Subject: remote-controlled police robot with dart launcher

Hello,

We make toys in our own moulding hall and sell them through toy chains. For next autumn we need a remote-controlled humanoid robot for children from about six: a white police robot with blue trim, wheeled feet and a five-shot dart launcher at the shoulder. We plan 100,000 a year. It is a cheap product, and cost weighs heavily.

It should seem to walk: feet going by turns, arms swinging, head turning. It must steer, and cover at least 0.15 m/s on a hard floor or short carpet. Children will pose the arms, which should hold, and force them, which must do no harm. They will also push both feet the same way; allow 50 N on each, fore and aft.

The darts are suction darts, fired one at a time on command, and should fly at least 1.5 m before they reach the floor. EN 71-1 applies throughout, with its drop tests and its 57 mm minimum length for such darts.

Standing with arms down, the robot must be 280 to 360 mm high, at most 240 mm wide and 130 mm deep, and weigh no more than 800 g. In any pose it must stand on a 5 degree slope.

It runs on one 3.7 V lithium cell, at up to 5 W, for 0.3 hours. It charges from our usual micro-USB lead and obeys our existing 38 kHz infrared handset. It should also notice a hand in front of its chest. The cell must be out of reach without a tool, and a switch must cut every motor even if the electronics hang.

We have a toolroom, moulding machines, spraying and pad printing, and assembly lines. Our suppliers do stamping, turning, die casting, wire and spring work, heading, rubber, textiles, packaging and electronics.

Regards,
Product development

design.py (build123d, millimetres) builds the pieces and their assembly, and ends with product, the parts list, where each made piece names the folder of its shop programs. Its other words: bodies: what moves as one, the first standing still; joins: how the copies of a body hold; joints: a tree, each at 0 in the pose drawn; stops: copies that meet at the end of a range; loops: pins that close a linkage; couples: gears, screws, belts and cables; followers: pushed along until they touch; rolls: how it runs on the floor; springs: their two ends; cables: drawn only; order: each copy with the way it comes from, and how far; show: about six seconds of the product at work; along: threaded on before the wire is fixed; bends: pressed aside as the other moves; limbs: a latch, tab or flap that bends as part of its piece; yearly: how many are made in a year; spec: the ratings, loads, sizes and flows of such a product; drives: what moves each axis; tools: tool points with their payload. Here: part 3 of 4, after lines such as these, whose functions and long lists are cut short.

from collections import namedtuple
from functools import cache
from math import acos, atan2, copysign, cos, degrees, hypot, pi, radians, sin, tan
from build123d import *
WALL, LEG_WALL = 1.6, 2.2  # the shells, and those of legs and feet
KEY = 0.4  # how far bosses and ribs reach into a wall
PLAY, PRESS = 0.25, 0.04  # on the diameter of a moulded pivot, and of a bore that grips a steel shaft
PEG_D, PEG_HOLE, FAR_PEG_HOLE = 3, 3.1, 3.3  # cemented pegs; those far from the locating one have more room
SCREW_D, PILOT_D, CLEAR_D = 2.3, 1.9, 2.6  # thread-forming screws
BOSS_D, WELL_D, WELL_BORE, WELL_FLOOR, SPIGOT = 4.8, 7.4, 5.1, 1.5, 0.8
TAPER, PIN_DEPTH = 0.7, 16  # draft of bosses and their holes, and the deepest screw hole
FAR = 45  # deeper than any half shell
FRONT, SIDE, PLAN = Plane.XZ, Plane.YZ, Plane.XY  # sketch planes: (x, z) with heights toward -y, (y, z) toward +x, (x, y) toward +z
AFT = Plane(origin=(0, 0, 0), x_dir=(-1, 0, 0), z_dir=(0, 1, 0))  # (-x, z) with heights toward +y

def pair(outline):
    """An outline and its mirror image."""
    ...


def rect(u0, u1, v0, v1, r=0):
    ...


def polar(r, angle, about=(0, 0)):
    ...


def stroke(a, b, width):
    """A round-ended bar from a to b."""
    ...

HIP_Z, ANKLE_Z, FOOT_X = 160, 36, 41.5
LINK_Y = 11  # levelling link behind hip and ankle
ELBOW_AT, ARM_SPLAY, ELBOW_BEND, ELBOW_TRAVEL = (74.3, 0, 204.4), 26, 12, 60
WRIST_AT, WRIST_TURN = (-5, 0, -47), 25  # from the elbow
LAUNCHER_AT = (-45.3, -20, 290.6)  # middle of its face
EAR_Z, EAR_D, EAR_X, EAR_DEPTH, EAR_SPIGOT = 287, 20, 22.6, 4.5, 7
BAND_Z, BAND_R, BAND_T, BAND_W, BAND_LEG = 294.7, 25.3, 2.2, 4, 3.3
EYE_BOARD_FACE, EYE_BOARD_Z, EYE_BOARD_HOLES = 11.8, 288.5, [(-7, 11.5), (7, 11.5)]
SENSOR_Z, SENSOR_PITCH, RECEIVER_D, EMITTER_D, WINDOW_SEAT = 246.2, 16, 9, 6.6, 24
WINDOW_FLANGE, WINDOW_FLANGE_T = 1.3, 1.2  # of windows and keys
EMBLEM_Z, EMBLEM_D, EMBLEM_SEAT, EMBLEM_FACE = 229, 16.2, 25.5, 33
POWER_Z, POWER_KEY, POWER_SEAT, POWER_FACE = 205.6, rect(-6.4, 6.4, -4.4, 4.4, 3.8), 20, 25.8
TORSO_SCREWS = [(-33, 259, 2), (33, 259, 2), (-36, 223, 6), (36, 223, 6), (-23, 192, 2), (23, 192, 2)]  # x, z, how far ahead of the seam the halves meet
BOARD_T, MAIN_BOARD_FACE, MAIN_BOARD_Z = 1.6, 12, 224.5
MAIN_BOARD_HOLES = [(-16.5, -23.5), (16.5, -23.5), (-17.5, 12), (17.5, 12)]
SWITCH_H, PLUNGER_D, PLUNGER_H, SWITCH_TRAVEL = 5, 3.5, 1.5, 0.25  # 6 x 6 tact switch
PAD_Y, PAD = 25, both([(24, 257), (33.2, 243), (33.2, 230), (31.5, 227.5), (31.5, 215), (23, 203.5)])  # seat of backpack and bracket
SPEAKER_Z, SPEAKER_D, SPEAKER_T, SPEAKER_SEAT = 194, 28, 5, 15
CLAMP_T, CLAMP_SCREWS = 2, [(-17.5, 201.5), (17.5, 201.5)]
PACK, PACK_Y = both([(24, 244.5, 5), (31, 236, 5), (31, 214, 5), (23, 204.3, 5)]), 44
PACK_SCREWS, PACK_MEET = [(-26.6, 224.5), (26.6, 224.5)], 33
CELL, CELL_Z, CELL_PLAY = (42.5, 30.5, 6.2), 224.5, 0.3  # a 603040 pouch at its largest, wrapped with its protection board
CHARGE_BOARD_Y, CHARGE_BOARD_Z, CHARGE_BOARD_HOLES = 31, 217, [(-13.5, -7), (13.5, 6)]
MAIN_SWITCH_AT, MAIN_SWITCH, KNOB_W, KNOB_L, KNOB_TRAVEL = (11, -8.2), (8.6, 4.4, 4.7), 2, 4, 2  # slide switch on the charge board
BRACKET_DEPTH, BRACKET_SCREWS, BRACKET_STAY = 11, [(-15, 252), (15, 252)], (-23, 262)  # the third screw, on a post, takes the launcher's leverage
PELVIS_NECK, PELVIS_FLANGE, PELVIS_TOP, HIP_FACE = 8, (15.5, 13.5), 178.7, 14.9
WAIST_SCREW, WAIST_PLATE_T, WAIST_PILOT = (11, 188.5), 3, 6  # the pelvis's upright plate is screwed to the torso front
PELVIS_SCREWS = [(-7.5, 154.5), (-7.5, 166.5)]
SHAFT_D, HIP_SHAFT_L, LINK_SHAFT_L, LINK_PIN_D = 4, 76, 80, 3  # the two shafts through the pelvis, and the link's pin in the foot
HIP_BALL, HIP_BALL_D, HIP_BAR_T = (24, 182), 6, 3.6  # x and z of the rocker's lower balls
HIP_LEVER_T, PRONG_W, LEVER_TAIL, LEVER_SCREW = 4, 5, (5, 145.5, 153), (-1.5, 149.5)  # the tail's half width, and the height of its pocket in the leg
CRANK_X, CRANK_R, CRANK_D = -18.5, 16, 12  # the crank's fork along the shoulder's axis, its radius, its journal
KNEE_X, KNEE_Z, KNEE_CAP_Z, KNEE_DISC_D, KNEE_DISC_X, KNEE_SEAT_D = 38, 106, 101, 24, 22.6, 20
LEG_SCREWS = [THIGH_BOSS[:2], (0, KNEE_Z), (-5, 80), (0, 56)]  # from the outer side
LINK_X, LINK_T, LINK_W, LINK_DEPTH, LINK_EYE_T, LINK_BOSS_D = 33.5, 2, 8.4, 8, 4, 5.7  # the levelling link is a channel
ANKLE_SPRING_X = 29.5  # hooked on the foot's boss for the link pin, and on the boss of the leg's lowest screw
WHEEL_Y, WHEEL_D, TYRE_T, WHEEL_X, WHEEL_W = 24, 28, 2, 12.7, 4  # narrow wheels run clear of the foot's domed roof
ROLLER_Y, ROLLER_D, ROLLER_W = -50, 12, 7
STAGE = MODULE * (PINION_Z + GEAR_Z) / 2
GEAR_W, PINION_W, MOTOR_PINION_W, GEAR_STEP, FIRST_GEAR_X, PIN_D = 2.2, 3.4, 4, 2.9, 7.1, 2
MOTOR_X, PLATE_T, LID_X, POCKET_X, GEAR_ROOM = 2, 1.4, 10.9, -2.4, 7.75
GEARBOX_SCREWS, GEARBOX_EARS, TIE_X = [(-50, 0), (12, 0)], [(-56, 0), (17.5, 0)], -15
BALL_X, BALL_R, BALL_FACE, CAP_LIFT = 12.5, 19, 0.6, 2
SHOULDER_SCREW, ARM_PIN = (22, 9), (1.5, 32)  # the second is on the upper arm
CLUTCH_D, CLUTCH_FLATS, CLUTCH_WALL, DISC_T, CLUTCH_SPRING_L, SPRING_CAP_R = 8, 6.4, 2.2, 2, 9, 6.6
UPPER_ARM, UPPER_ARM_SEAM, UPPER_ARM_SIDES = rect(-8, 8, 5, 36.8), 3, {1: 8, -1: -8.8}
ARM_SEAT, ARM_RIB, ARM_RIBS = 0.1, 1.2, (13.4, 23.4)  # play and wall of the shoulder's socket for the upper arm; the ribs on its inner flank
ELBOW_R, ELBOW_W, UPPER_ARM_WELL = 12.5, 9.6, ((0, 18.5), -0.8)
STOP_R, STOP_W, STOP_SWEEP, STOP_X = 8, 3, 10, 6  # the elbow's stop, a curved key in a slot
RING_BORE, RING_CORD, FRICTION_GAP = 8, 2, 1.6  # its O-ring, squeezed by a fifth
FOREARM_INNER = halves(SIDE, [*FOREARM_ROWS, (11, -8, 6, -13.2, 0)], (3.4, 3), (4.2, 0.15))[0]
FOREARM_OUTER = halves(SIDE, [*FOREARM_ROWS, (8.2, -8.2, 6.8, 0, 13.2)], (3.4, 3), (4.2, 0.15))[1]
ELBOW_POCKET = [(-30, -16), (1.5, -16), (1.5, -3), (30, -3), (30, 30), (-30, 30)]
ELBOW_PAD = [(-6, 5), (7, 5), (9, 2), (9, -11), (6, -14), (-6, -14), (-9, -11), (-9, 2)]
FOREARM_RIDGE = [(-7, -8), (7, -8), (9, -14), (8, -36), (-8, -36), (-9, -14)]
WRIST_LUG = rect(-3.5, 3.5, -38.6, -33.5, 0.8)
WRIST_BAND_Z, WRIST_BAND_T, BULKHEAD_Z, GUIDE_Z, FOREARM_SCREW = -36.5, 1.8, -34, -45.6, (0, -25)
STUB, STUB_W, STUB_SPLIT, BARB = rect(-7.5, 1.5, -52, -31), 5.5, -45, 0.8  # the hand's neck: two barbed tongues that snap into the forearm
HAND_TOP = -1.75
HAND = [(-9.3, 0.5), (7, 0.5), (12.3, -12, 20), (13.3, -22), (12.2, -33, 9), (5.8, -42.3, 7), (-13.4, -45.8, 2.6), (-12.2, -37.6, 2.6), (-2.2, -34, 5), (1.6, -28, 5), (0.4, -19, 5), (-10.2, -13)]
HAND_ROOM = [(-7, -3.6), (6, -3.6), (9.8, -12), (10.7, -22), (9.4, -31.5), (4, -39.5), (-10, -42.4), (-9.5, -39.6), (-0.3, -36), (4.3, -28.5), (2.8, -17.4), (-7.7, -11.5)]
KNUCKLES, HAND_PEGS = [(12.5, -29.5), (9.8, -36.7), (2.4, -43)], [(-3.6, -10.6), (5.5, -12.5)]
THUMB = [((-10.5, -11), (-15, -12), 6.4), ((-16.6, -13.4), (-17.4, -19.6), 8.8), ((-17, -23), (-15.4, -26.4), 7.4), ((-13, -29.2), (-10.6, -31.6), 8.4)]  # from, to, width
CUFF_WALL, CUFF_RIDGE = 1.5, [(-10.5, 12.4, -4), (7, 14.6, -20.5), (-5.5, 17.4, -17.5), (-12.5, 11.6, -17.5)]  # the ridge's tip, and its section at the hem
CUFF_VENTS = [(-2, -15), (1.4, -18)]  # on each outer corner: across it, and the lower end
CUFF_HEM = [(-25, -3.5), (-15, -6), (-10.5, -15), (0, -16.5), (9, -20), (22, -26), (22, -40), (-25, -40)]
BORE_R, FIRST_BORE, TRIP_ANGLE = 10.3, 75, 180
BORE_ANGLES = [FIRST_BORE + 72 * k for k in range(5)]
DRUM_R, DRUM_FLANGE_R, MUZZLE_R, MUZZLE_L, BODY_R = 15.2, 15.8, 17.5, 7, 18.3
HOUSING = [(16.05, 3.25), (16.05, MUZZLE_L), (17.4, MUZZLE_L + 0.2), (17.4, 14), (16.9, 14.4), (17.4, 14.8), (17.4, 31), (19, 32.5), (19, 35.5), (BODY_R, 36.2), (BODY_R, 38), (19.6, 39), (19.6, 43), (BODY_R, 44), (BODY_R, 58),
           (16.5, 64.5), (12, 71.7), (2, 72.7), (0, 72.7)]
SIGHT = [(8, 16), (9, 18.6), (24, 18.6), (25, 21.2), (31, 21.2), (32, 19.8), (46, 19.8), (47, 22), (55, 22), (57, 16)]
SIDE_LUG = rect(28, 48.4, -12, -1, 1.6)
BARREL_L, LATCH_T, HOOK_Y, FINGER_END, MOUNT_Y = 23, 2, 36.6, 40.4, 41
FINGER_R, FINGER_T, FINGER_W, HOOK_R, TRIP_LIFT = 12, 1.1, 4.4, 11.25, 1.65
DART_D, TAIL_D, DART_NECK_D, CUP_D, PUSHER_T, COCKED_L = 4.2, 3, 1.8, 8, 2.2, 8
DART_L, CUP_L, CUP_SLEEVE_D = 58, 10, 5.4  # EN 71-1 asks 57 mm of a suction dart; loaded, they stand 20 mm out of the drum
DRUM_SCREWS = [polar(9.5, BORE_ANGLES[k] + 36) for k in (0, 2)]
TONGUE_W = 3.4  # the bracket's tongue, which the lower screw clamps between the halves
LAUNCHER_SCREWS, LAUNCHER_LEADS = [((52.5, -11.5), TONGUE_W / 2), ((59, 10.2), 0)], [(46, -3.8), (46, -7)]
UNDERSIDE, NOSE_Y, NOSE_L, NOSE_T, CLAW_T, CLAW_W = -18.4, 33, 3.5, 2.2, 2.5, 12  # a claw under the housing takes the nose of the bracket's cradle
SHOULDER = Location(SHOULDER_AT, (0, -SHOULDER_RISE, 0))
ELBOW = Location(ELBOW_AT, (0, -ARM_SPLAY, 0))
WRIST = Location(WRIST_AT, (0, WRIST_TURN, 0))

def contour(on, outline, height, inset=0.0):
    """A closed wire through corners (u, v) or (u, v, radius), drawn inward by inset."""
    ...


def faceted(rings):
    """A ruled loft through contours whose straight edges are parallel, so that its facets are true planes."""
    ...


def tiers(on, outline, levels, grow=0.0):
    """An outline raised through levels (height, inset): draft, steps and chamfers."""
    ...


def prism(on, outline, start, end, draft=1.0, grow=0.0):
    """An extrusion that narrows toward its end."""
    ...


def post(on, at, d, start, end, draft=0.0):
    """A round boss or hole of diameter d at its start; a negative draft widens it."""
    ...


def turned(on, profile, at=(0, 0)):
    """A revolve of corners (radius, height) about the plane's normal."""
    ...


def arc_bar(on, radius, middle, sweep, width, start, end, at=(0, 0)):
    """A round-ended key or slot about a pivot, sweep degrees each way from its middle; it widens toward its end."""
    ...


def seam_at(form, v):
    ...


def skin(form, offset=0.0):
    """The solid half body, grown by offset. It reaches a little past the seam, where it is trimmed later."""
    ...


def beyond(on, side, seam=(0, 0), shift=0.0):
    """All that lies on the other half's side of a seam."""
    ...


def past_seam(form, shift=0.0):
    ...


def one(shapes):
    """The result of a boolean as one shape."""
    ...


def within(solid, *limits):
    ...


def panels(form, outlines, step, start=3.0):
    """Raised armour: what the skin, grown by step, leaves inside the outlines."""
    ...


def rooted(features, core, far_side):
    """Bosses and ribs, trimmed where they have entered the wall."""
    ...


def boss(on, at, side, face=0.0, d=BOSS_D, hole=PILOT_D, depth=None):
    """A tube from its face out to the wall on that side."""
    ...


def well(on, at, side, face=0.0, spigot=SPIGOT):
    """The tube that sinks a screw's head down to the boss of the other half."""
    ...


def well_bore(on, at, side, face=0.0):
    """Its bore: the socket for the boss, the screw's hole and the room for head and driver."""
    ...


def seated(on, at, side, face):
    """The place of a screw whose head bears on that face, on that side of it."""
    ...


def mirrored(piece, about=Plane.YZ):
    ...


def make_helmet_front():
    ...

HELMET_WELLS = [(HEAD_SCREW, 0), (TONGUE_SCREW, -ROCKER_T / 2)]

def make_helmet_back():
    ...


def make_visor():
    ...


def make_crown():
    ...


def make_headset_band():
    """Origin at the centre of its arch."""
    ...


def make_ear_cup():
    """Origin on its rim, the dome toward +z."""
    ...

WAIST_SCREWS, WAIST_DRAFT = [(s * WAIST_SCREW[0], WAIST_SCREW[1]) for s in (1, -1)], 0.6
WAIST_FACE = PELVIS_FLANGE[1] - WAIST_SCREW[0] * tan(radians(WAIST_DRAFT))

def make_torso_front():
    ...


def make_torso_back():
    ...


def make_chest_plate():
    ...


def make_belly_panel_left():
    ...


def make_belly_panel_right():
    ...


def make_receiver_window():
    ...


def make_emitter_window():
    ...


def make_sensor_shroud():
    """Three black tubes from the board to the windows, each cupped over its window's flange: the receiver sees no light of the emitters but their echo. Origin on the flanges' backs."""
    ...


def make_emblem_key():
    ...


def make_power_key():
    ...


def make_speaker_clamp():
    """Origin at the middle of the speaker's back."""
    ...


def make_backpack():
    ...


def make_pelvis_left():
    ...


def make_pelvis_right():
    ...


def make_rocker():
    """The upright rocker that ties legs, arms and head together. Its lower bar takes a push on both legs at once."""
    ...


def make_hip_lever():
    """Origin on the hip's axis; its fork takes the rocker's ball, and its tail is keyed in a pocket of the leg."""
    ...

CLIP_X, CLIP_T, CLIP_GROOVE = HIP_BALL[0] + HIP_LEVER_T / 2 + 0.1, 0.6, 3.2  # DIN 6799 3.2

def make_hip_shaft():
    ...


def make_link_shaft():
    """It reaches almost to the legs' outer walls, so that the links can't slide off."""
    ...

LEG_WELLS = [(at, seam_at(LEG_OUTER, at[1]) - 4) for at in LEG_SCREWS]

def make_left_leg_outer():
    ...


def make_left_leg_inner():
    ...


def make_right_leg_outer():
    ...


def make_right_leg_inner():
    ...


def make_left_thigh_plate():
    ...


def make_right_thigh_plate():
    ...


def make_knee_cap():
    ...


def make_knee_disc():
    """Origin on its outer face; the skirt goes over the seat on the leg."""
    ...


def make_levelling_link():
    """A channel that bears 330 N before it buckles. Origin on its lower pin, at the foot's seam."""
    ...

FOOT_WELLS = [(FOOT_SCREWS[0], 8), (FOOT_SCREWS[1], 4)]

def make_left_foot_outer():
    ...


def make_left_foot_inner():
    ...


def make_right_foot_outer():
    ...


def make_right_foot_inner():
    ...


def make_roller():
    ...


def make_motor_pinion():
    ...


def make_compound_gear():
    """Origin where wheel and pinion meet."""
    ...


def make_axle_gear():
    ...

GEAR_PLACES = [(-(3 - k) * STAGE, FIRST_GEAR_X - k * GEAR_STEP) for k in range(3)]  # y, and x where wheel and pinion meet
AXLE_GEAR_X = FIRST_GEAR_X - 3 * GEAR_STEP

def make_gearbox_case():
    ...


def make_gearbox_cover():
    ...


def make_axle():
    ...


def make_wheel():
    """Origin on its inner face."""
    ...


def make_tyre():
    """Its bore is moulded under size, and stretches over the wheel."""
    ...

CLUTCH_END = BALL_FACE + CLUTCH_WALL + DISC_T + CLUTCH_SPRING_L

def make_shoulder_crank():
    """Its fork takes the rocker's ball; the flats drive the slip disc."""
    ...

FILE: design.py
def make_slip_disc():
    with BuildPart() as part:
        with BuildSketch() as bore:
            Circle((CLUTCH_D + PLAY) / 2)
            Rectangle(CLUTCH_FLATS + 0.15, 2 * CLUTCH_D, mode=Mode.INTERSECT)
        add(turned(PLAN, [(0, 0), (CRANK_D / 2, 0), (CRANK_D / 2 + 0.7, 0.7), (CRANK_D / 2 + 0.7, DISC_T), (0, DISC_T)]))
        extrude(bore.sketch, DISC_T, mode=Mode.SUBTRACT)
    return part.part


def make_spring_cap():
    with BuildPart() as part:
        add(turned(PLAN, [(CLEAR_D / 2, 0), (5.6, 0), (5.7, -1), (SPRING_CAP_R, -1), (SPRING_CAP_R, WALL), (CLEAR_D / 2, WALL)]))
    return part.part


# ---------------------------------------------------------------- upper arms and forearms
def upper_arm(side, offset):
    """An upper arm half (1 outer, -1 inner) with the elbow's barrel."""
    start, face, flank = UPPER_ARM_SEAM + side * offset / 2, side * (ELBOW_W + offset), UPPER_ARM_SIDES[side] + side * offset
    barrel = turned(SIDE, [(0, start), (ELBOW_R + offset, start), (ELBOW_R + offset - 0.25, face - side * (2.2 + offset / 2)), (ELBOW_R + offset / 2 - 2.2, face), (0, face)])
    return one(barrel.fuse(tiers(SIDE, UPPER_ARM, [(start, 0), (flank - side * (2 + offset / 2), 0.15), (flank, 2 + offset / 2)], offset)))


def arm_pin_hole(grow=0.0):
    """Takes the shoulder's screw boss; it is open to the seam."""
    return prism(FRONT, stroke(ARM_PIN, (UPPER_ARM_SEAM + 0.2, ARM_PIN[1]), BOSS_D + 0.5), -9, 9, 0, grow)


def upper_arm_half(side):
    seam, (screw, face), slot = (UPPER_ARM_SEAM, 0), UPPER_ARM_WELL, STOP_SWEEP + ELBOW_TRAVEL / 2 - degrees(PLAY / 2 / STOP_R)
    with BuildPart() as part:
        add(upper_arm(side, 0))
        if side < 0:
            add([prism(SIDE, rect(-5, 5, z - 0.6, z + 0.6), UPPER_ARM_SIDES[side] + 0.5, UPPER_ARM_SIDES[side] - 0.8, 8) for z in ARM_RIBS])
        add(upper_arm(side, -WALL), mode=Mode.SUBTRACT)
        inside = [well(SIDE, screw, side, face), arc_bar(SIDE, STOP_R, -90, slot, STOP_W + 3.6, -STOP_X, -ELBOW_W)] if side < 0 else [boss(SIDE, screw, side, face)]
        add(rooted([*inside, post(SIDE, (0, 0), WELL_D + 3.2, side * 5.5, side * FAR, -1)], upper_arm(side, KEY - WALL), beyond(SIDE, side, seam)))
        add([post(SIDE, (0, 0), WELL_D + 0.2 + PLAY, -12, 12), arm_pin_hole()], mode=Mode.SUBTRACT)
        if side < 0:
            add([well_bore(SIDE, screw, -1, face), arc_bar(SIDE, STOP_R, -90, slot, STOP_W + PLAY, -ELBOW_W, -4)], mode=Mode.SUBTRACT)
    return part.part


def make_upper_arm_outer():
    return upper_arm_half(1)


def make_upper_arm_inner():
    return upper_arm_half(-1)


def past_wrist(shift=0.0):
    return WRIST * beyond(PLAN, 1, shift=shift)


def elbow_pocket(side, grow=0.0):
    return tiers(SIDE, ELBOW_POCKET, [(-side * 9, 0), (side * (ELBOW_W - 1.6 + grow), 0.3), (side * (ELBOW_W + 0.5 + grow), 2.3)], grow)


FOREARM_WELLS = [((0, 0), 3), (FOREARM_SCREW, 2)]

def forearm_half(side):
    form = FOREARM_OUTER if side > 0 else FOREARM_INNER
    drop = 30 * tan(radians(WRIST_TURN if side > 0 else 2))  # on the inner half the wrist band's upper edge follows the pull
    band = [(-side * 3, WRIST_BAND_Z + drop / 10), (side * 30, WRIST_BAND_Z - drop), (side * 30, -58), (-side * 3, -58)]
    with BuildPart() as part:
        add(skin(form))
        add(within(skin(form, WRIST_BAND_T), prism(FRONT, [(x - 1.5, z) for x, z in band], -25, 25, 0)))
        add(panels(form, [FOREARM_RIDGE if side > 0 else ELBOW_PAD], 0.7 if side > 0 else 1.2))
        if side < 0:
            add(within(skin(form, WRIST_BAND_T + 0.7), prism(SIDE, WRIST_LUG, -12, -24, 3)))
        add([skin(form, -WALL), past_seam(form), past_wrist(), elbow_pocket(side)], mode=Mode.SUBTRACT)
        neck = prism(SIDE, rect(-STUB_W - 0.15, STUB_W + 0.15, -55, -30), -side * 9, STUB[side > 0][0] + side * 0.05, 0.6)
        rib = lambda z: one(prism(SIDE, rect(-20, 20, z - 1.5, z - 0.05), seam_at(form, z) + side * 0.2, side * 25, -0.6, -0.1).cut(neck))
        inside = [rib(BULKHEAD_Z)]  # the hand's barbs catch behind it
        if side > 0:
            inside += [rib(GUIDE_Z), *(boss(SIDE, at, 1, face) for at, face in FOREARM_WELLS), boss(SIDE, (0, 0), 1, 5, WELL_D + 0.1, PILOT_D + 1), boss(SIDE, (0, 0), 1, ELBOW_W + FRICTION_GAP, RING_BORE + 2 * RING_CORD + 0.6, PILOT_D + 2)]
        else:
            stop = ELBOW_TRAVEL / 2 - 90
            inside += [*(well(SIDE, at, -1, face) for at, face in FOREARM_WELLS), post(SIDE, (0, 0), 10, -ELBOW_W, -FAR, -1),
                       arc_bar(SIDE, STOP_R, stop, STOP_SWEEP, STOP_W - 0.08, -STOP_X, -25), arc_bar(SIDE, STOP_R, stop, 40, 1.3, -ELBOW_W - 0.3, -25)]
        add(rooted(inside, skin(form, KEY - WALL), past_seam(form, -0.2)))
        if side < 0:
            add([well_bore(SIDE, at, -1, face) for at, face in FOREARM_WELLS], mode=Mode.SUBTRACT)
    return part.part


@cache
def make_left_forearm_outer():
    return forearm_half(1)


@cache
def make_left_forearm_inner():
    return forearm_half(-1)


def make_right_forearm_outer():
    return mirrored(make_left_forearm_outer())


def make_right_forearm_inner():
    return mirrored(make_left_forearm_inner())


# ---------------------------------------------------------------- hands
ARM_IN_WRIST = Plane(WRIST.inverse() * Location(FRONT))


def hand_room(side, grow=0.0):
    """The hollows of hand and neck, and the gap that frees the tongue."""
    (x0, low, _), (x1, tip, _), depth = STUB[0], STUB[2], side * (STUB_W - WALL + grow)
    return [prism(FRONT, HAND_ROOM, -side, side * (9.3 + grow), 1, grow), prism(ARM_IN_WRIST, rect(x0, x1, low, STUB_SPLIT + 3), -side, depth - side * 0.1, 1, grow - WALL),
            prism(ARM_IN_WRIST, rect(x0 - 1, x1 + 1, STUB_SPLIT, tip + 1), -side, depth, 1, grow)]


def hand_half(side):
    """Two fingers and half of the thumb. The half with pegs is the front of the left hand and the back of the right."""
    arm, x0, (x1, tip, _) = ARM_IN_WRIST, STUB[0][0], STUB[2]
    with BuildPart() as part:
        add(tiers(FRONT, HAND, [(side * h, inset) for h, inset in ((0, 0.45), (0.6, 0), (4.8, 0.1), (5.5, 0.9), (9.7, 1), (11, 2))]))
        for start, end, width in THUMB:
            add(tiers(FRONT, stroke(start, end, width), [(0, 0), (side * width * 0.24, 0.25), (side * width * 0.41, 1.3), (side * width / 2, 2.6)]))
        add(prism(FRONT, rect(-15, 15, HAND_TOP, 5), -side / 2, side * 12, -0.6), mode=Mode.SUBTRACT)  # seat for the cuff
        add(prism(arm, STUB, 0, side * STUB_W, 0.6))
        add(faceted([contour(arm, rect(x0 + 0.4, x1 - 0.4, BULKHEAD_Z - 0.05, top), side * h) for h, top in ((STUB_W - 0.3, tip - 0.2), (STUB_W + BARB, BULKHEAD_Z + 0.5))]))
        add([post(FRONT, at, 1.5, side * 0.6, side * 12, -4) for at in KNUCKLES], mode=Mode.SUBTRACT)
        add(hand_room(side), mode=Mode.SUBTRACT)
        if side > 0:
            add([turned(FRONT, [(0, 10), (2, 10), (1.85, 0), (PEG_D / 2, 0), (PEG_D / 2 - 0.04, -3), (PEG_D / 2 - 0.4, -3.5), (0, -3.5)], at) for at in HAND_PEGS])
        else:
            add([post(FRONT, at, PEG_D + 2.4, 0, -10, -TAPER) for at in HAND_PEGS])
            add([post(FRONT, at, PEG_HOLE, 0, -9.2, TAPER) for at in HAND_PEGS], mode=Mode.SUBTRACT)
    return part.part


def make_hand_peg_half():
    return hand_half(1)


def make_hand_socket_half():
    return hand_half(-1)


def cuff(offset):
    rings = [(-0.2 + offset, -13.6, 12.2, 14.2, 5), (-10.5, -15.6, 16, 15.2, 6.5), (-30 + offset, -16.2, 16.6, 15.6, 6.7)]  # z, inner and outer side, half depth, corner
    octagon = lambda x0, x1, y, c: [(x0 + c, -y), (x1 - c, -y), (x1, c - y), (x1, y - c), (x1 - c, y), (x0 + c, y), (x0, y - c), (x0, c - y)]
    return faceted([contour(PLAN, octagon(*ring[1:]), ring[0], -offset) for ring in rings])


def cuff_hem(grow=0.0):
    return prism(FRONT, CUFF_HEM, -25, 25, 0, grow)


def make_cuff():
    with BuildPart() as part:
        add(cuff(0))
        for s in (1, -1):
            corners = [(x, s * y, z) for x, y, z in CUFF_RIDGE]
            add(Solid(Shell([Face(Wire.make_polygon(corners[:k] + corners[k + 1:])) for k in range(4)])))
            corner = Plane((12.85, s * 12.05, 0), x_dir=(1, s, 0), z_dir=(0, 0, 1))
            add([prism(corner, rect(-0.6, 3, s * across - 0.6, s * across + 0.6), low, 0, -0.6) for across, low in CUFF_VENTS], mode=Mode.SUBTRACT)
        add([cuff(-CUFF_WALL), cuff_hem()], mode=Mode.SUBTRACT)
        add(prism(PLAN, rect(-9.6, 8.3, -6.4, 6.4, 0.5), -3, 1, 0), mode=Mode.SUBTRACT)  # passes the hand's neck
    return part.part


# ---------------------------------------------------------------- launcher
BARREL = Plane(origin=(0, 0, 0), x_dir=(1, 0, 0), z_dir=(0, -1, 0))  # as seen from the front; heights are -y
BORES = [polar(BORE_R, angle) for angle in BORE_ANGLES]
TONGUE_Y = PAD_Y - LAUNCHER_AT[1]
MOUNT_T, MOUNT_R, MOUNT_FLAT, MOUNT_KEY = 1.6, 16.55, 16.1, 13.5
N20_L, N20_BOSS, N20_TAB, N20_TAB_X = 24, 1.2, 2, 4.4  # gearbox and can; rear bearing; solder tabs


def along(profile, at=(0, 0)):
    """A revolve of corners (radius, y) about a line parallel to the barrels."""
    return turned(BARREL, [(r, -y) for r, y in profile], at)


def spoke(angle):
    """A sketch plane through the drum's axis: (radius, y)."""
    way = polar(1, angle)
    return Plane(origin=(0, 0, 0), x_dir=(way[0], 0, way[1]), z_dir=(-way[1], 0, way[0]))


def housing_room(grow=0.0):
    """The bore, with the two ribs that hold the motor mount."""
    bore, rib, back = BODY_R - WALL, 15.9, MOUNT_Y + MOUNT_T
    inside = [(0, 1), (15, 1), (15, MUZZLE_L + 1), (15.8, MUZZLE_L + 2), (15.8, 32), (bore, 33)]
    ribs = [(bore, MOUNT_Y - 1.6), (rib, MOUNT_Y - 1.4), (rib, MOUNT_Y - 0.2), (bore, MOUNT_Y - 0.05), (bore, back + 0.05), (rib, back + 0.2), (rib, back + 1.4), (bore, back + 1.6)]
    end = [(bore, 57.7), (15.05, 63.8), (11.1, 70.2), (1.9, 71.1), (0, 71.1)]
    return along([*((r and r + grow, y) for r, y in inside), *([] if grow else ribs), *((r and r + grow, y + grow) for r, y in end)])


def tongue_notch(side, grow=0.0):
    return prism(SIDE, rect(TONGUE_Y - 0.1, TONGUE_Y + BRACKET_DEPTH + NOSE_L + 0.4, -20, -15), -side, side * (TONGUE_W / 2 + 0.1 + grow), 0, grow)


def lug_room(grow=0.0):
    return prism(SIDE, rect(29.8, 38.6, -10.2, -2.8, 1), -8, -18.2 - grow, 1, grow)


STEP_SWITCH, LEAVES_X = (-15.6, -12.2, 50, 56, 2), (-13.8, -14.35)  # x from, to; y from, to; half height


def launcher_half(side):
    x0, x1, y0, y1, z = STEP_SWITCH
    root, tip, low = NOSE_Y - 0.2, NOSE_Y + NOSE_L - 0.2, UNDERSIDE - NOSE_T - 0.17
    claw = [(root - 3.6, -16.5), (root - 2.4, low - CLAW_T, 1.2), (tip, low - CLAW_T), (tip, low - 0.5), (tip - 0.8, low), (root, low), (root, UNDERSIDE - 0.1), (tip, UNDERSIDE - 0.1), (tip, -16.5)]
    with BuildPart() as part:
        add(along([(0, HOUSING[0][1] - 0.6), *HOUSING]))
        add(prism(SIDE, rect(31, 45, -22, UNDERSIDE), -side, side * 10, -0.6), mode=Mode.SUBTRACT)  # flat for the cradle
        add(prism(SIDE, claw, 0, side * CLAW_W / 2, 0.6))
        add(tiers(SIDE, SIGHT, [(0, 0), (side * 2.2, 0.1), (side * 3, 0.7)]))
        if side < 0:
            add(tiers(SIDE, SIDE_LUG, [(-12, 0), (-18.8, 0.25), (-20, 1.3)]))
            add(lug_room(), mode=Mode.SUBTRACT)
        add([housing_room(), beyond(SIDE, side), tongue_notch(side)], mode=Mode.SUBTRACT)
        inside = [well(SIDE, at, -1, -face, 0 if face else SPIGOT) if side < 0 else boss(SIDE, at, 1, face) for at, face in LAUNCHER_SCREWS]
        inside += [prism(SIDE, rect(MOUNT_Y + MOUNT_T + N20_L + 0.2, 74, s * 3.2, s * 4.3), 0, side * 20, -TAPER) for s in (1, -1)]  # back the motor, clear of its bearing, tabs and capacitor
        if side < 0:
            inside += [prism(SIDE, rect(y0 + 0.5, y1 + 1.2, -z - 1.3, z + 1.3), x1, -FAR, -1)]  # holds the step switch
        else:
            inside += [prism(SIDE, rect(MOUNT_Y + 0.1, MOUNT_Y + 7, -0.9, 0.9), MOUNT_KEY, FAR, -TAPER)]  # keys the motor mount
        add(rooted(inside, housing_room(KEY), beyond(SIDE, side)))
        if side < 0:
            add([*(well_bore(SIDE, at, -1, -face) for at, face in LAUNCHER_SCREWS), *(post(SIDE, at, 2.2, -12, -22) for at in LAUNCHER_LEADS)], mode=Mode.SUBTRACT)
            add(prism(SIDE, rect(y0 - 0.1, y1 + 0.05, -z - 0.03, z + 0.03), x0, x1 + 1, -0.6), mode=Mode.SUBTRACT)  # slot for the step switch
    return part.part


def make_launcher_inner():
    return launcher_half(1)


def make_launcher_outer():
    return launcher_half(-1)


def make_muzzle_ring():
    seat = HOUSING[0][0] + 0.2
    with BuildPart() as part:
        add(along([(DRUM_R + 0.15, 1.3), (DRUM_R + 0.15, 0.3), (DRUM_R + 0.6, -0.3), (MUZZLE_R - 0.7, -0.3), (MUZZLE_R - 0.1, 0.5), (MUZZLE_R, MUZZLE_L), (seat + 0.25, MUZZLE_L), (seat + 0.04, MUZZLE_L - 0.6), (seat - 0.05, 1.3)]))
    return part.part


def make_drum():
    with BuildPart() as part:
        add(along([(0, 0.4), (2.6, 0.4), (3, 0), (DRUM_R, 0), (DRUM_R, 1.5), (DRUM_FLANGE_R, 1.5), (DRUM_FLANGE_R, 3), (DRUM_R - 1.2, 3), (DRUM_R - 1.3, WALL), (0, WALL)]))
        add([along([(0, -1.2), (3.7, -1.2), (4.2, 0), (4.45, 0.8), (4.17, BARREL_L), (0, BARREL_L)], at) for at in BORES])
        add([post(BARREL, at, BOSS_D, -BARREL_L, -1, -TAPER) for at in DRUM_SCREWS])
        add([along([(0, -2), (DART_D / 2 + 0.7, -2), (DART_D / 2 + 0.2, -0.6), (DART_D / 2 + 0.2, WALL), (2.98, WALL), (3.26, BARREL_L + 1), (0, BARREL_L + 1)], at) for at in BORES], mode=Mode.SUBTRACT)
        add([post(BARREL, at, PILOT_D, -BARREL_L, PIN_DEPTH - BARREL_L, TAPER) for at in DRUM_SCREWS], mode=Mode.SUBTRACT)
    return part.part


def facing(angle):
    """The view from the front, turned so that x runs out through a bore."""
    return Plane(origin=(0, 0, 0), x_dir=spoke(angle).x_dir, z_dir=(0, -1, 0))


def keyhole(angle, top):
    """The round guide for a dart's tail, and the slot that frees the hook above it from the mould."""
    return [post(facing(angle), (BORE_R, 0), TAIL_D + 0.35, 1 - BARREL_L, -BARREL_L - LATCH_T - 0.5, 1),
            prism(facing(angle), rect(BORE_R - TAIL_D / 2 - 0.3, FINGER_R + 0.2, -1.1, 1.1), 1 - BARREL_L, -top, TAPER)]


def make_latch_plate():
    """Closes the barrels; five sprung fingers hold the darts, and the hub takes the gear motor's D shaft."""
    root, outer = BARREL_L + LATCH_T, FINGER_R + FINGER_T
    with BuildPart() as part:
        add(along([(0, BARREL_L), (14.6, BARREL_L), (14.6, root), (3.1, root), (2.9, MOUNT_Y - 1), (0, MOUNT_Y - 1)]))
        for angle in BORE_ANGLES:
            sections = [(root - 0.5, FINGER_R - 0.14, outer, FINGER_W / 2), (FINGER_END, FINGER_R + 0.02, outer - 0.17, FINGER_W / 2 - 1)]
            add(faceted([contour(facing(angle), rect(r0, r1, -w, w), -y) for y, r0, r1, w in sections]))
            add(prism(facing(angle), rect(2.5, BORE_R - 1.2, -0.6, 0.6), 0.5 - root, 2.4 - HOOK_Y, TAPER))  # backs the dart's tail against the hook
            add(keyhole(angle, HOOK_Y - 2), mode=Mode.SUBTRACT)
            add(prism(spoke(angle), [(FINGER_R + 0.3, HOOK_Y - 2.6), (HOOK_R, HOOK_Y - 0.6), (HOOK_R, HOOK_Y), (FINGER_R + 0.3, HOOK_Y)], -0.8, 0.8, 0))
        add([post(BARREL, at, CLEAR_D, 0, -root - 1) for at in DRUM_SCREWS], mode=Mode.SUBTRACT)
        add(post(BARREL, (0, 0), 3.2, 1 - BARREL_L, -30.6, 1), mode=Mode.SUBTRACT)  # cores the hub
        add(one(post(BARREL, (0, 0), 3.06, -32, -MOUNT_Y).cut(prism(BARREL, rect(-2, 2, 1.03, 2), -31, -MOUNT_Y - 1, 0))), mode=Mode.SUBTRACT)  # 3 mm D shaft
    return part.part


def make_motor_mount():
    """Holds the N20 gear motor; the cam on its face lifts each finger as the drum brings it by."""
    back, peak = MOUNT_Y + MOUNT_T, FINGER_R + TRIP_LIFT
    cam = [polar(r, TRIP_ANGLE + turn) for r, turn in ((10.1, -30), (11.6, -30), (peak, -6), (peak, 6), (11.6, 30), (10.1, 30), (11.2, 0))]
    notches = [rect(-18, -peak, -2, 2), rect(MOUNT_KEY - 0.2, 18, -1.05, 1.05)]  # for the step switch's leaves, and for the housing's key
    with BuildPart() as part:
        add(post(BARREL, (0, 0), 2 * MOUNT_R, -MOUNT_Y, -back))
        add(prism(BARREL, cam, -MOUNT_Y - 0.5, 2.2 - MOUNT_Y, 0))
        add(prism(BARREL, rect(-7.5, 7.5, -6.5, 6.5, 1.5), 0.5 - back, -back - 19, 0.5))
        add(prism(BARREL, rect(-6.02, 6.02, -5.02, 5.02), -back, -back - 20, -0.5), mode=Mode.SUBTRACT)  # N20: 12 x 10
        add(prism(BARREL, rect(-6, 6, -MOUNT_R - 1, -MOUNT_FLAT), 1 - MOUNT_Y, -back - 1, 0), mode=Mode.SUBTRACT)  # flat for the gate
        add([post(BARREL, (0, 0), 4.1, 1 - MOUNT_Y, -back - 1), *(prism(BARREL, notch, 1 - MOUNT_Y, -back - 1, 0) for notch in notches)], mode=Mode.SUBTRACT)
    return part.part


def make_pusher():
    """Origin on its front face."""
    with BuildPart() as part:
        add(along([(TAIL_D / 2 + 0.25, 0), (2.6, 0), (2.9, 0.3), (2.9, PUSHER_T), (TAIL_D / 2 + 0.12, PUSHER_T), (TAIL_D / 2 + 0.12, 0.3)]))
    return part.part


PUSHER_Y = BARREL_L - COCKED_L - PUSHER_T
DART_END = HOOK_Y + 1.5
CUP_Y = DART_END - DART_L
DART_HEAD = [(r, CUP_Y + y) for r, y in ((0, 3), (1.4, 3), (1.8, 3.4), (1.8, 4.4), (1.35, 4.6), (1.35, 6.4), (1.8, 6.6), (1.8, 7.6), (1.35, 7.8), (1.35, CUP_L))]  # two barbs key the cup that is moulded over them


def make_dart():
    """Origin in the drum's face, as loaded."""
    r, tail, neck = DART_D / 2, TAIL_D / 2, DART_NECK_D / 2
    with BuildPart() as part:
        add(along([*DART_HEAD, (r, DART_HEAD[-1][1]), (r, PUSHER_Y), (tail, PUSHER_Y), (tail, HOOK_Y - 3.4), (neck, HOOK_Y - 1.6), (neck, HOOK_Y), (tail, HOOK_Y), (tail, HOOK_Y + 0.3),
                   (0.7, DART_END), (0, DART_END)]))
    return part.part


def make_suction_cup():
    r, sleeve = CUP_D / 2, CUP_SLEEVE_D / 2
    outside = [(0, 1.8), (1.8, 1.5), (r - 0.5, 0), (r, 0.4), (r - 0.2, 1), (sleeve + 0.08, 2.4), (sleeve - 0.02, CUP_L)]
    with BuildPart() as part:
        add(along([*((radius, CUP_Y + y) for radius, y in outside), *reversed(DART_HEAD)]))
    return part.part


# ---------------------------------------------------------------- circuit boards (bare; origin in the middle of the underside)
MAIN_BOARD, EYE_BOARD, CHARGE_BOARD = (43, 55), (22, 29), (34, 21)
SMALL_BOARD_T = 1
SOCKETS = {"supply": (9, 12), "left foot": (16, -14), "right foot": (-16, -14), "launcher": (-9, 12), "step": (8.5, 19), "eyes": (-8.5, 19), "speaker": (8.5, -23)}  # on the main board's back
CELL_SOCKET, SUPPLY_PADS, EYE_SOCKET = (6.4, 4.2), (-2, 8), (-4, -10.5)  # on the charge board and the eye board

# A socket and its plug. end: from an outer pin to the socket's end; top: the plug's, over the board.
Connector = namedtuple("Connector", "ways pitch end depth height top")
JST_PH, JST_ZH, PICOBLADE = (2, 1.95, 4.5, 6, 8), (1.5, 1.5, 3.5, 4.5, 5.6), (1.25, 1.5, 3.2, 4.2, 5.2)
PH2, PH3, ZH2, ZH3, PICO2, PICO3 = (Connector(ways, *series) for series in (JST_PH, JST_ZH, PICOBLADE) for ways in (2, 3))
# Each kind of lead has a plug of its own. Of three ways the middle one is dead, so a two-way plug forced in there closes no circuit.
CONNECTORS = {"supply": PH2, "left foot": PH3, "right foot": PH3, "launcher": ZH2, "step": PICO3, "eyes": ZH3, "speaker": PICO2}
SOCKET_WALL, SOCKET_FLOOR, SOCKET_KEY_Z, PLUG_GRIP = 0.5, 1.2, 2.5, 0.01


def bare_board(size, thickness, holes):
    with BuildPart() as part:
        with BuildSketch():
            RectangleRounded(*size, 2)
            with Locations(*holes):
                Circle(2.7 / 2, mode=Mode.SUBTRACT)
        extrude(amount=thickness)
    return part.part


def make_main_board():
    return bare_board(MAIN_BOARD, BOARD_T, MAIN_BOARD_HOLES)


def make_eye_board():
    return bare_board(EYE_BOARD, SMALL_BOARD_T, EYE_BOARD_HOLES)


def make_charge_board():
    return bare_board(CHARGE_BOARD, SMALL_BOARD_T, CHARGE_BOARD_HOLES)


# ---------------------------------------------------------------- springs and bought parts
CLUTCH_SPRING = dict(wire=1.2, outer=11, active_coils=3, free_length=15, fitted_length=CLUTCH_SPRING_L)  # 38 N: the arm slips at 0.08 N m
DART_SPRING = dict(wire=0.45, outer=5.7, active_coils=9, free_length=23, fitted_length=COCKED_L)  # 4 N cocked
ANKLE_SPRING = dict(wire=0.8, outer=7.4, active_coils=11, free_length=20.4, fitted_length=28.2)  # inside its hooks; 9 N hold link, hip and fork to one side of their play


def coil(spring):
    with BuildPart() as part:
        with BuildSketch():
            Circle(spring["outer"] / 2)
            Circle(spring["outer"] / 2 - spring["wire"], mode=Mode.SUBTRACT)
        extrude(amount=spring["fitted_length"])
    return part.part


def make_clutch_spring():
    return coil(CLUTCH_SPRING)


def make_dart_spring():
    return coil(DART_SPRING)


def make_ankle_spring():
    return coil(ANKLE_SPRING)


def tapping_screw(length):
    r = SCREW_D / 2
    with BuildPart() as part:
        add(turned(PLAN, [(0, -length), (0.25, -length), (r, 1.84 - length), (r, 0), (2.2, 0), (2.2, 1.1), (1.45, 1.91), (0, 1.91)]))
        with Locations((0, 0, 1.91)):
            for turn in (0, 90):
                Box(2.2, 0.5, 2, rotation=(0, 0, turn), mode=Mode.SUBTRACT)  # cross recess
    return part.part


def dowel(d, length):
    """ISO 2338, from z = 0."""
    with BuildPart() as part:
        Cylinder(d / 2, length, align=(Align.CENTER, Align.CENTER, Align.MIN))
        chamfer(part.edges().filter_by(GeomType.CIRCLE), d / 10)
    return part.part


def make_e_clip():
    with BuildPart() as part:
        with BuildSketch():
            Circle(7.1 / 2)
            Circle(CLIP_GROOVE / 2, mode=Mode.SUBTRACT)
            Rectangle(2.7, 5, align=(Align.CENTER, Align.MIN), mode=Mode.SUBTRACT)
        extrude(amount=CLIP_T)
    return part.part


def make_friction_ring():
    with BuildPart() as part:
        Torus((RING_BORE + RING_CORD) / 2, RING_CORD / 2)
    return part.part


def motor_can(width, flats, length):
    with BuildPart() as part:
        with BuildSketch():
            Circle(width / 2)
            Rectangle(width, flats, mode=Mode.INTERSECT)
        extrude(amount=-length)
    return part.part


def make_drive_motor():
    with BuildPart() as part:
        add(motor_can(20, 15, 25))
        add([post(PLAN, (0, 0), 10, -27, -24), post(PLAN, (0, 0), 6, -1, 1.6)])
        add(post(PLAN, (0, 0), PIN_D + 0.06, -20, 2), mode=Mode.SUBTRACT)
    return part.part


def make_drive_motor_shaft():
    with BuildPart() as part:
        add(post(PLAN, (0, 0), PIN_D, -19.9, 9.5))
    return part.part


def make_cable_tie():
    """Round a foot's motor and the two wires on its upper flat."""
    with BuildPart() as part:
        with BuildSketch(SIDE):
            for grow, mode in ((1, Mode.ADD), (0, Mode.SUBTRACT)):
                with BuildSketch(mode=Mode.PRIVATE) as loop:
                    Circle(10.01 + grow)
                    with Locations((0, 0.45)):
                        Rectangle(30, 15.92 + 2 * grow, mode=Mode.INTERSECT)
                add(loop.sketch, mode=mode)
        extrude(amount=1.25, both=True)
        add(prism(SIDE, rect(-2.2, 2.2, 8.8, 12), -2.2, 2.2, 0))  # its head
    return part.part


def make_launcher_motor():
    with BuildPart() as part:
        Box(12, 10, 9, align=(Align.CENTER, Align.CENTER, Align.MAX))
        add([motor_can(12, 10, N20_L), post(PLAN, (0, 0), 4, -1, 0.7), post(PLAN, (0, 0), 5, 1 - N20_L, -N20_L - N20_BOSS)])
        add([prism(PLAN, tab, 1 - N20_L, -N20_L - N20_TAB, 0) for tab in pair(rect(N20_TAB_X - 0.15, N20_TAB_X + 0.15, -0.75, 0.75))])
        add(post(PLAN, (0, 0), 3.06, -6, 1), mode=Mode.SUBTRACT)
    return part.part


def make_launcher_motor_shaft():
    with BuildPart() as part:
        add(post(PLAN, (0, 0), 3, -5.9, 10))
        add(prism(PLAN, rect(-2, 2, 1, 2), 1.95, 11, 0), mode=Mode.SUBTRACT)
    return part.part


def make_cell():
    with BuildPart() as part:
        Box(*CELL, align=(Align.CENTER, Align.CENTER, Align.MIN))
        fillet(part.edges().filter_by(Axis.X), 1.5)
    return part.part


def make_cell_pad():
    """Keeps screws and solder joints off the pouch. Origin as the cell's."""
    with BuildPart() as part:
        add(prism(PLAN, rect(-20, 20, -15, 15), CELL[2], CELL[2] + 1.5, 0))
    return part.part


def make_speaker():
    """Origin on its front rim."""
    r = SPEAKER_D / 2
    with BuildPart() as part:
        add(turned(PLAN, [(0, 1.2), (r - 1.6, 0.4), (r - 1.5, 0), (r, 0), (r, 2), (8.5, 3), (8, SPEAKER_T), (0, SPEAKER_T)]))
    return part.part


def make_key_switch():
    with BuildPart() as part:
        Box(6, 6, SWITCH_H - PLUNGER_H, align=(Align.CENTER, Align.CENTER, Align.MIN))
        add(post(PLAN, (0, 0), PLUNGER_D + 0.08, 1, SWITCH_H), mode=Mode.SUBTRACT)
    return part.part


def make_key_plunger():
    """Origin as its switch's."""
    with BuildPart() as part:
        add(post(PLAN, (0, 0), PLUNGER_D, 1 + SWITCH_TRAVEL, SWITCH_H))
    return part.part


def knob(travel=0.0, play=0.0):
    """The main switch's slider, or with travel and play its room."""
    start, end, z = -(KNOB_W + KNOB_TRAVEL) / 2, (KNOB_W - KNOB_TRAVEL) / 2 + travel, MAIN_SWITCH[2] / 2
    stem = prism(PLAN, rect(start - play, end + play, -MAIN_SWITCH[1] / 2 - KNOB_L, 0), z - KNOB_W / 2 - play, z + KNOB_W / 2 + play, 0)
    return [stem, prism(PLAN, rect(start - 1.5, end + 1.5, -1.5 - play, 1.5 + play), z - 1.5 - play, z + 1.5 + play, 0)]


def make_main_switch():
    with BuildPart() as part:
        Box(*MAIN_SWITCH, align=(Align.CENTER, Align.CENTER, Align.MIN))
        add(knob(KNOB_TRAVEL, 0.04), mode=Mode.SUBTRACT)
    return part.part


def make_main_switch_knob():
    """Origin as its switch's; it stands at on."""
    with BuildPart() as part:
        add(knob())
    return part.part


LEAD_L = 2


def make_infrared_emitter():
    with BuildPart() as part:
        add([post(PLAN, (0, 0), 5.8, 0, 1), post(PLAN, (0, 0), 5, 0.5, 8.6)])
        fillet(part.edges().sort_by(Axis.Z)[-1], 2.35)
        Box(3, 0.5, LEAD_L, align=(Align.CENTER, Align.CENTER, Align.MAX))
    return part.part


def make_infrared_receiver():
    """Its leads are bent, so that the lens looks away from the board."""
    with BuildPart() as part:
        add([prism(PLAN, rect(-2.6, 2.6, -0.25, 0.25), 0, 6.5, 0), prism(PLAN, rect(-3, 3, -3.5, 3.5), 6, 10, 0), post(PLAN, (0, 0), 4.4, 9, 11.6)])
        fillet(part.edges().sort_by(Axis.Z)[-1], 1.5)
    return part.part


def outer_pin(kind):
    """How far a connector's outer pins lie from its middle."""
    return (kind.ways - 1) * kind.pitch / 2


def socket_outline(kind, inset=0.0):
    x, y = outer_pin(kind) + kind.end - inset, kind.depth / 2 - inset
    return rect(-x, x, -y, y)


def make_socket(kind=PH2):
    """The slot keys the plug."""
    with BuildPart() as part:
        add(prism(PLAN, socket_outline(kind), 0, kind.height, 0))
        add([prism(PLAN, socket_outline(kind, SOCKET_WALL), SOCKET_FLOOR, kind.top, 0), prism(PLAN, rect(-0.55, 0.55, 0, kind.depth), SOCKET_KEY_Z, kind.top, 0)], mode=Mode.SUBTRACT)
    return part.part


def make_plug(kind=PH2):
    """Origin as its socket's."""
    with BuildPart() as part:
        add([prism(PLAN, socket_outline(kind, SOCKET_WALL - PLUG_GRIP), SOCKET_FLOOR, kind.top, 0), prism(PLAN, rect(-0.5, 0.5, 0, kind.depth / 2 - 0.05), SOCKET_KEY_Z + 0.5, kind.top, 0),
             prism(PLAN, socket_outline(kind, 0.05), kind.height + 0.2, kind.top, 0)])
    return part.part


def make_step_switch():
    x0, x1, y0, y1, z = STEP_SWITCH
    with BuildPart() as part:
        add(prism(SIDE, rect(y0, y1, -z, z), x0, x1, 0))
    return part.part


def make_step_switch_leaf():
    """Its wide tip lets a finger slide under it."""
    tip, root = FINGER_END - 1.4, STEP_SWITCH[2]
    with BuildPart() as part:
        add(prism(SIDE, [(tip, -4.3), (tip + 1.7, -4.3), (tip + 1.7, -1), (root, -1), (root, 1), (tip + 1.7, 1), (tip + 1.7, 4.3), (tip, 4.3)], 0, -0.15, 0))
    return part.part


# ---------------------------------------------------------------- places
def across(place):
    """The same place on the robot's right."""
    (x, y, z), (a, b, c) = place.position, place.orientation
    return Location((-x, y, z), (a, -b, -c))


def sided(*places, turn=Location()):
    """Places on the left, then on the right, where a shared piece is turned round."""
    return [*places, *(across(place) * turn for place in places)]


ABOUT, OVER = Rot(0, 0, 180), Rot(0, 180, 0)
FOOT = Pos(FOOT_X, 0, 0)
GEARBOX = FOOT * Pos(0, WHEEL_Y, WHEEL_D / 2)
FOREARM = ELBOW * Rot(-ELBOW_BEND, 0, 0)
LAUNCHER = Location(LAUNCHER_AT)
GEARBOXES = sided(GEARBOX, turn=OVER)
MOTOR_PLACE = seated(SIDE, (-4 * STAGE, 0), 1, MOTOR_X)
WHEEL_PLACES = [seated(SIDE, (0, 0), s, s * WHEEL_X) for s in (1, -1)]
MAIN_BOARD_PLACE = seated(FRONT, (0, MAIN_BOARD_Z), 1, MAIN_BOARD_FACE - BOARD_T)
EYE_BOARD_PLACE = seated(FRONT, (0, EYE_BOARD_Z), 1, EYE_BOARD_FACE - SMALL_BOARD_T)
CHARGE_BOARD_PLACE = seated(FRONT, (0, CHARGE_BOARD_Z), 1, -CHARGE_BOARD_Y - SMALL_BOARD_T)
CELL_PLACE = seated(FRONT, (0, CELL_Z), 1, WALL - PACK_Y)
KEY_PLACES = [seated(FRONT, (0, z), 1, MAIN_BOARD_FACE) for z in (EMBLEM_Z, POWER_Z)]
CELL_SOCKET_PLACE = CHARGE_BOARD_PLACE * Pos(*CELL_SOCKET, SMALL_BOARD_T + 2.25) * Rot(-90, 0, 0)  # it lies on its side
MAIN_SWITCH_PLACE = CHARGE_BOARD_PLACE * Pos(*MAIN_SWITCH_AT, SMALL_BOARD_T)
EYE_SOCKET_PLACE = EYE_BOARD_PLACE * seated(PLAN, EYE_SOCKET, -1, 0)
SOCKET_PLACES = {kind: [MAIN_BOARD_PLACE * seated(PLAN, at, -1, 0) for name, at in SOCKETS.items() if CONNECTORS[name] == kind] for kind in CONNECTORS.values()}
SOCKET_PLACES[PH2] += [CELL_SOCKET_PLACE, EYE_SOCKET_PLACE]
N20_PLACE = LAUNCHER * seated(BARREL, (0, 0), 1, -MOUNT_Y - MOUNT_T)
ANKLE_SPRING_WAY = Vector(0, LEG_SCREWS[-1][0] - LINK_Y, LEG_SCREWS[-1][1] - ANKLE_Z).normalized()
ANKLE_SPRING_PLACE = Location(Plane(Vector(ANKLE_SPRING_X, LINK_Y, ANKLE_Z) - ANKLE_SPRING_WAY * (LINK_BOSS_D / 2 + 0.05), x_dir=(1, 0, 0), z_dir=ANKLE_SPRING_WAY))
DARTS = [LAUNCHER * Pos(x, 0, z) for x, z in BORES]


def in_gearboxes(*places):
    return [gearbox * place for gearbox in GEARBOXES for place in places]


def in_wells(on, wells, side, frame=Location()):
    return [frame * seated(on, at, side, face + side * WELL_FLOOR) for at, face in wells]


def under_board(place, holes):
    return [place * seated(PLAN, at, -1, 0) for at in holes]


def copies(piece, places):
    return [place * piece for place in places]


if __name__ == "__main__":
    screw, long_screw = tapping_screw(8), tapping_screw(10)
    assembly = Compound(children=[
        make_torso_front(),  # Torso front-1
        make_torso_back(),  # Torso back-1
        *copies(screw, in_wells(FRONT, [((x, z), face) for x, z, face in TORSO_SCREWS], -1)),  # Torso screw
        make_chest_plate(),  # Chest plate-1
        make_belly_panel_left(),  # Belly panel left-1
        make_belly_panel_right(),  # Belly panel right-1
        seated(FRONT, (0, SENSOR_Z), 1, WINDOW_SEAT) * make_receiver_window(),  # Receiver window-1
        *copies(make_emitter_window(), sided(seated(FRONT, (SENSOR_PITCH, SENSOR_Z), 1, WINDOW_SEAT))),  # Emitter window

        seated(FRONT, (0, SENSOR_Z), 1, WINDOW_SEAT - WINDOW_FLANGE_T) * make_sensor_shroud(),  # Sensor shroud-1
        seated(FRONT, (0, EMBLEM_Z), 1, EMBLEM_SEAT) * make_emblem_key(),  # Emblem key-1
        seated(FRONT, (0, POWER_Z), 1, POWER_SEAT) * make_power_key(),  # Power key-1
        MAIN_BOARD_PLACE * make_main_board(),  # Main board-1
        *copies(screw, under_board(MAIN_BOARD_PLACE, MAIN_BOARD_HOLES)),  # Main board screw
        *copies(make_key_switch(), KEY_PLACES),  # Key switch
        *copies(make_key_plunger(), KEY_PLACES),  # Key plunger
        *copies(make_infrared_emitter(), sided(seated(FRONT, (SENSOR_PITCH, SENSOR_Z), 1, MAIN_BOARD_FACE + LEAD_L))),  # Infrared emitter
        seated(FRONT, (0, SENSOR_Z), 1, MAIN_BOARD_FACE) * make_infrared_receiver(),  # Infrared receiver-1
        *copies(make_socket(), SOCKET_PLACES[PH2]),  # Socket
        *copies(make_plug(), SOCKET_PLACES[PH2]),  # Plug
        *copies(make_socket(PH3), SOCKET_PLACES[PH3]),  # PH3 socket
        *copies(make_plug(PH3), SOCKET_PLACES[PH3]),  # PH3 plug
        *copies(make_socket(ZH2), SOCKET_PLACES[ZH2]),  # ZH2 socket
        *copies(make_plug(ZH2), SOCKET_PLACES[ZH2]),  # ZH2 plug
        *copies(make_socket(ZH3), SOCKET_PLACES[ZH3]),  # ZH3 socket
        *copies(make_plug(ZH3), SOCKET_PLACES[ZH3]),  # ZH3 plug
        *copies(make_socket(PICO2), SOCKET_PLACES[PICO2]),  # Pico2 socket
        *copies(make_plug(PICO2), SOCKET_PLACES[PICO2]),  # Pico2 plug
        *copies(make_socket(PICO3), SOCKET_PLACES[PICO3]),  # Pico3 socket
        *copies(make_plug(PICO3), SOCKET_PLACES[PICO3]),  # Pico3 plug
        seated(FRONT, (0, SPEAKER_Z), 1, -SPEAKER_SEAT) * make_speaker(),  # Speaker-1
        Pos(0, SPEAKER_SEAT - SPEAKER_T, SPEAKER_Z) * make_speaker_clamp(),  # Speaker clamp-1
        *copies(screw, [seated(FRONT, at, 1, SPEAKER_T - SPEAKER_SEAT + CLAMP_T) for at in CLAMP_SCREWS]),  # Speaker screw
        CHARGE_BOARD_PLACE * make_charge_board(),  # Charge board-1
        *copies(screw, under_board(CHARGE_BOARD_PLACE, CHARGE_BOARD_HOLES)),  # Charge board screw
        MAIN_SWITCH_PLACE * make_main_switch(),  # Main switch-1
        MAIN_SWITCH_PLACE * make_main_switch_knob(),  # Main switch knob-1
        make_backpack(),  # Backpack-1
        CELL_PLACE * make_cell(),  # Cell-1
        CELL_PLACE * make_cell_pad(),  # Cell pad-1
        *copies(screw, in_wells(AFT, [(at, PACK_MEET) for at in PACK_SCREWS], 1)),  # Backpack screw
        make_helmet_front(),  # Helmet front-1
        make_helmet_back(),  # Helmet back-1
        *copies(long_screw, in_wells(FRONT, HELMET_WELLS, -1)),  # Helmet screw
        make_visor(),  # Visor-1
        make_crown(),  # Crown-1
        Pos(0, 0, BAND_Z) * make_headset_band(),  # Headset band-1
        *copies(make_ear_cup(), sided(seated(SIDE, (0, EAR_Z), 1, EAR_X))),  # Ear cup
        EYE_BOARD_PLACE * make_eye_board(),  # Eye board-1
        *copies(screw, under_board(EYE_BOARD_PLACE, EYE_BOARD_HOLES)),  # Eye board screw
        make_rocker(),  # Rocker-1
        make_pelvis_left(),  # Pelvis left-1
        make_pelvis_right(),  # Pelvis right-1
        *copies(screw, in_wells(SIDE, [(at, 0) for at in PELVIS_SCREWS], 1)),  # Pelvis screw
        *copies(screw, [seated(FRONT, at, -1, 2 * PELVIS_FLANGE[1] - WAIST_PLATE_T - WAIST_FACE) for at in WAIST_SCREWS]),  # Waist screw
        seated(SIDE, (0, HIP_Z), 1, 0) * make_hip_shaft(),  # Hip shaft-1
        seated(SIDE, (LINK_Y, HIP_Z), 1, 0) * make_link_shaft(),  # Link shaft-1
        *copies(make_e_clip(), sided(seated(SIDE, (0, HIP_Z), 1, CLIP_X + 0.02))),  # Hip clip
        *copies(make_hip_lever(), sided(Pos(HIP_BALL[0], 0, HIP_Z))),  # Hip lever
        *copies(screw, sided(seated(SIDE, LEVER_SCREW, 1, HIP_BALL[0] + HIP_LEVER_T / 2))),  # Lever screw
        make_left_leg_inner(),  # Left leg inner-1
        make_left_leg_outer(),  # Left leg outer-1
        make_right_leg_inner(),  # Right leg inner-1
        make_right_leg_outer(),  # Right leg outer-1
        *copies(screw, sided(*in_wells(SIDE, LEG_WELLS, 1))),  # Leg screw
        make_left_thigh_plate(),  # Left thigh plate-1
        make_right_thigh_plate(),  # Right thigh plate-1
        *copies(make_knee_cap(), sided(Pos(KNEE_X, 0, KNEE_CAP_Z))),  # Knee cap
        *copies(make_knee_disc(), sided(*(seated(SIDE, (0, KNEE_Z), s, KNEE_X + s * KNEE_DISC_X) for s in (1, -1)))),  # Knee disc
        *copies(make_levelling_link(), sided(FOOT * Pos(0, LINK_Y, ANKLE_Z), turn=ABOUT)),  # Levelling link
        *copies(dowel(LINK_PIN_D, 32), sided(FOOT * seated(SIDE, (LINK_Y, ANKLE_Z), 1, -16))),  # Link pin
        *copies(make_ankle_spring(), sided(ANKLE_SPRING_PLACE)),  # Ankle spring
        FOOT * make_left_foot_outer(),  # Left foot outer-1
        FOOT * make_left_foot_inner(),  # Left foot inner-1
        across(FOOT) * make_right_foot_outer(),  # Right foot outer-1
        across(FOOT) * make_right_foot_inner(),  # Right foot inner-1
        *copies(screw, sided(*in_wells(SIDE, FOOT_WELLS, -1, FOOT))),  # Foot screw
        *copies(make_roller(), sided(FOOT * Pos(0, ROLLER_Y, ROLLER_D / 2))),  # Roller
        *copies(dowel(PIN_D, 16), sided(FOOT * seated(SIDE, (ROLLER_Y, ROLLER_D / 2), 1, -8))),  # Roller pin
        *copies(make_gearbox_case(), GEARBOXES),  # Gearbox case
        *copies(make_gearbox_cover(), GEARBOXES),  # Gearbox cover
        *copies(screw, in_gearboxes(*(seated(SIDE, at, -1, MOTOR_X) for at in GEARBOX_SCREWS))),  # Gearbox screw
        *copies(make_drive_motor(), in_gearboxes(MOTOR_PLACE)),  # Drive motor
        *copies(make_drive_motor_shaft(), in_gearboxes(MOTOR_PLACE)),  # Drive motor shaft
        *copies(make_cable_tie(), sided(GEARBOX * Pos(TIE_X, -4 * STAGE, 0))),  # Cable tie
        *copies(make_motor_pinion(), in_gearboxes(MOTOR_PLACE * Pos(0, 0, FIRST_GEAR_X - MOTOR_X - 0.5))),  # Motor pinion
        *copies(make_compound_gear(), in_gearboxes(*(seated(SIDE, (y, 0), 1, x) for y, x in GEAR_PLACES))),  # Compound gear
        *copies(dowel(PIN_D, 10), in_gearboxes(seated(SIDE, (GEAR_PLACES[0][0], 0), 1, MOTOR_X + 0.1))),  # First gear pin
        *copies(dowel(PIN_D, 16), in_gearboxes(*(seated(SIDE, (y, 0), 1, POCKET_X - 2.4) for y, _ in GEAR_PLACES[1:]))),  # Gear pin
        *copies(make_axle_gear(), in_gearboxes(seated(SIDE, (0, 0), 1, AXLE_GEAR_X))),  # Axle gear
        *copies(make_axle(), in_gearboxes(seated(SIDE, (0, 0), 1, 0))),  # Axle
        *copies(make_wheel(), in_gearboxes(*WHEEL_PLACES)),  # Wheel
        *copies(make_tyre(), in_gearboxes(*WHEEL_PLACES)),  # Tyre
        *copies(make_shoulder_crank(), sided(SHOULDER, turn=ABOUT)),  # Shoulder crank
        *copies(make_slip_disc(), sided(SHOULDER * seated(SIDE, (0, 0), 1, BALL_FACE + CLUTCH_WALL))),  # Slip disc
        *copies(make_clutch_spring(), sided(SHOULDER * seated(SIDE, (0, 0), 1, CLUTCH_END - CLUTCH_SPRING_L))),  # Clutch spring
        *copies(make_spring_cap(), sided(SHOULDER * seated(SIDE, (0, 0), 1, CLUTCH_END))),  # Spring cap
        *copies(screw, sided(SHOULDER * seated(SIDE, (0, 0), 1, CLUTCH_END + WALL))),  # Clutch screw
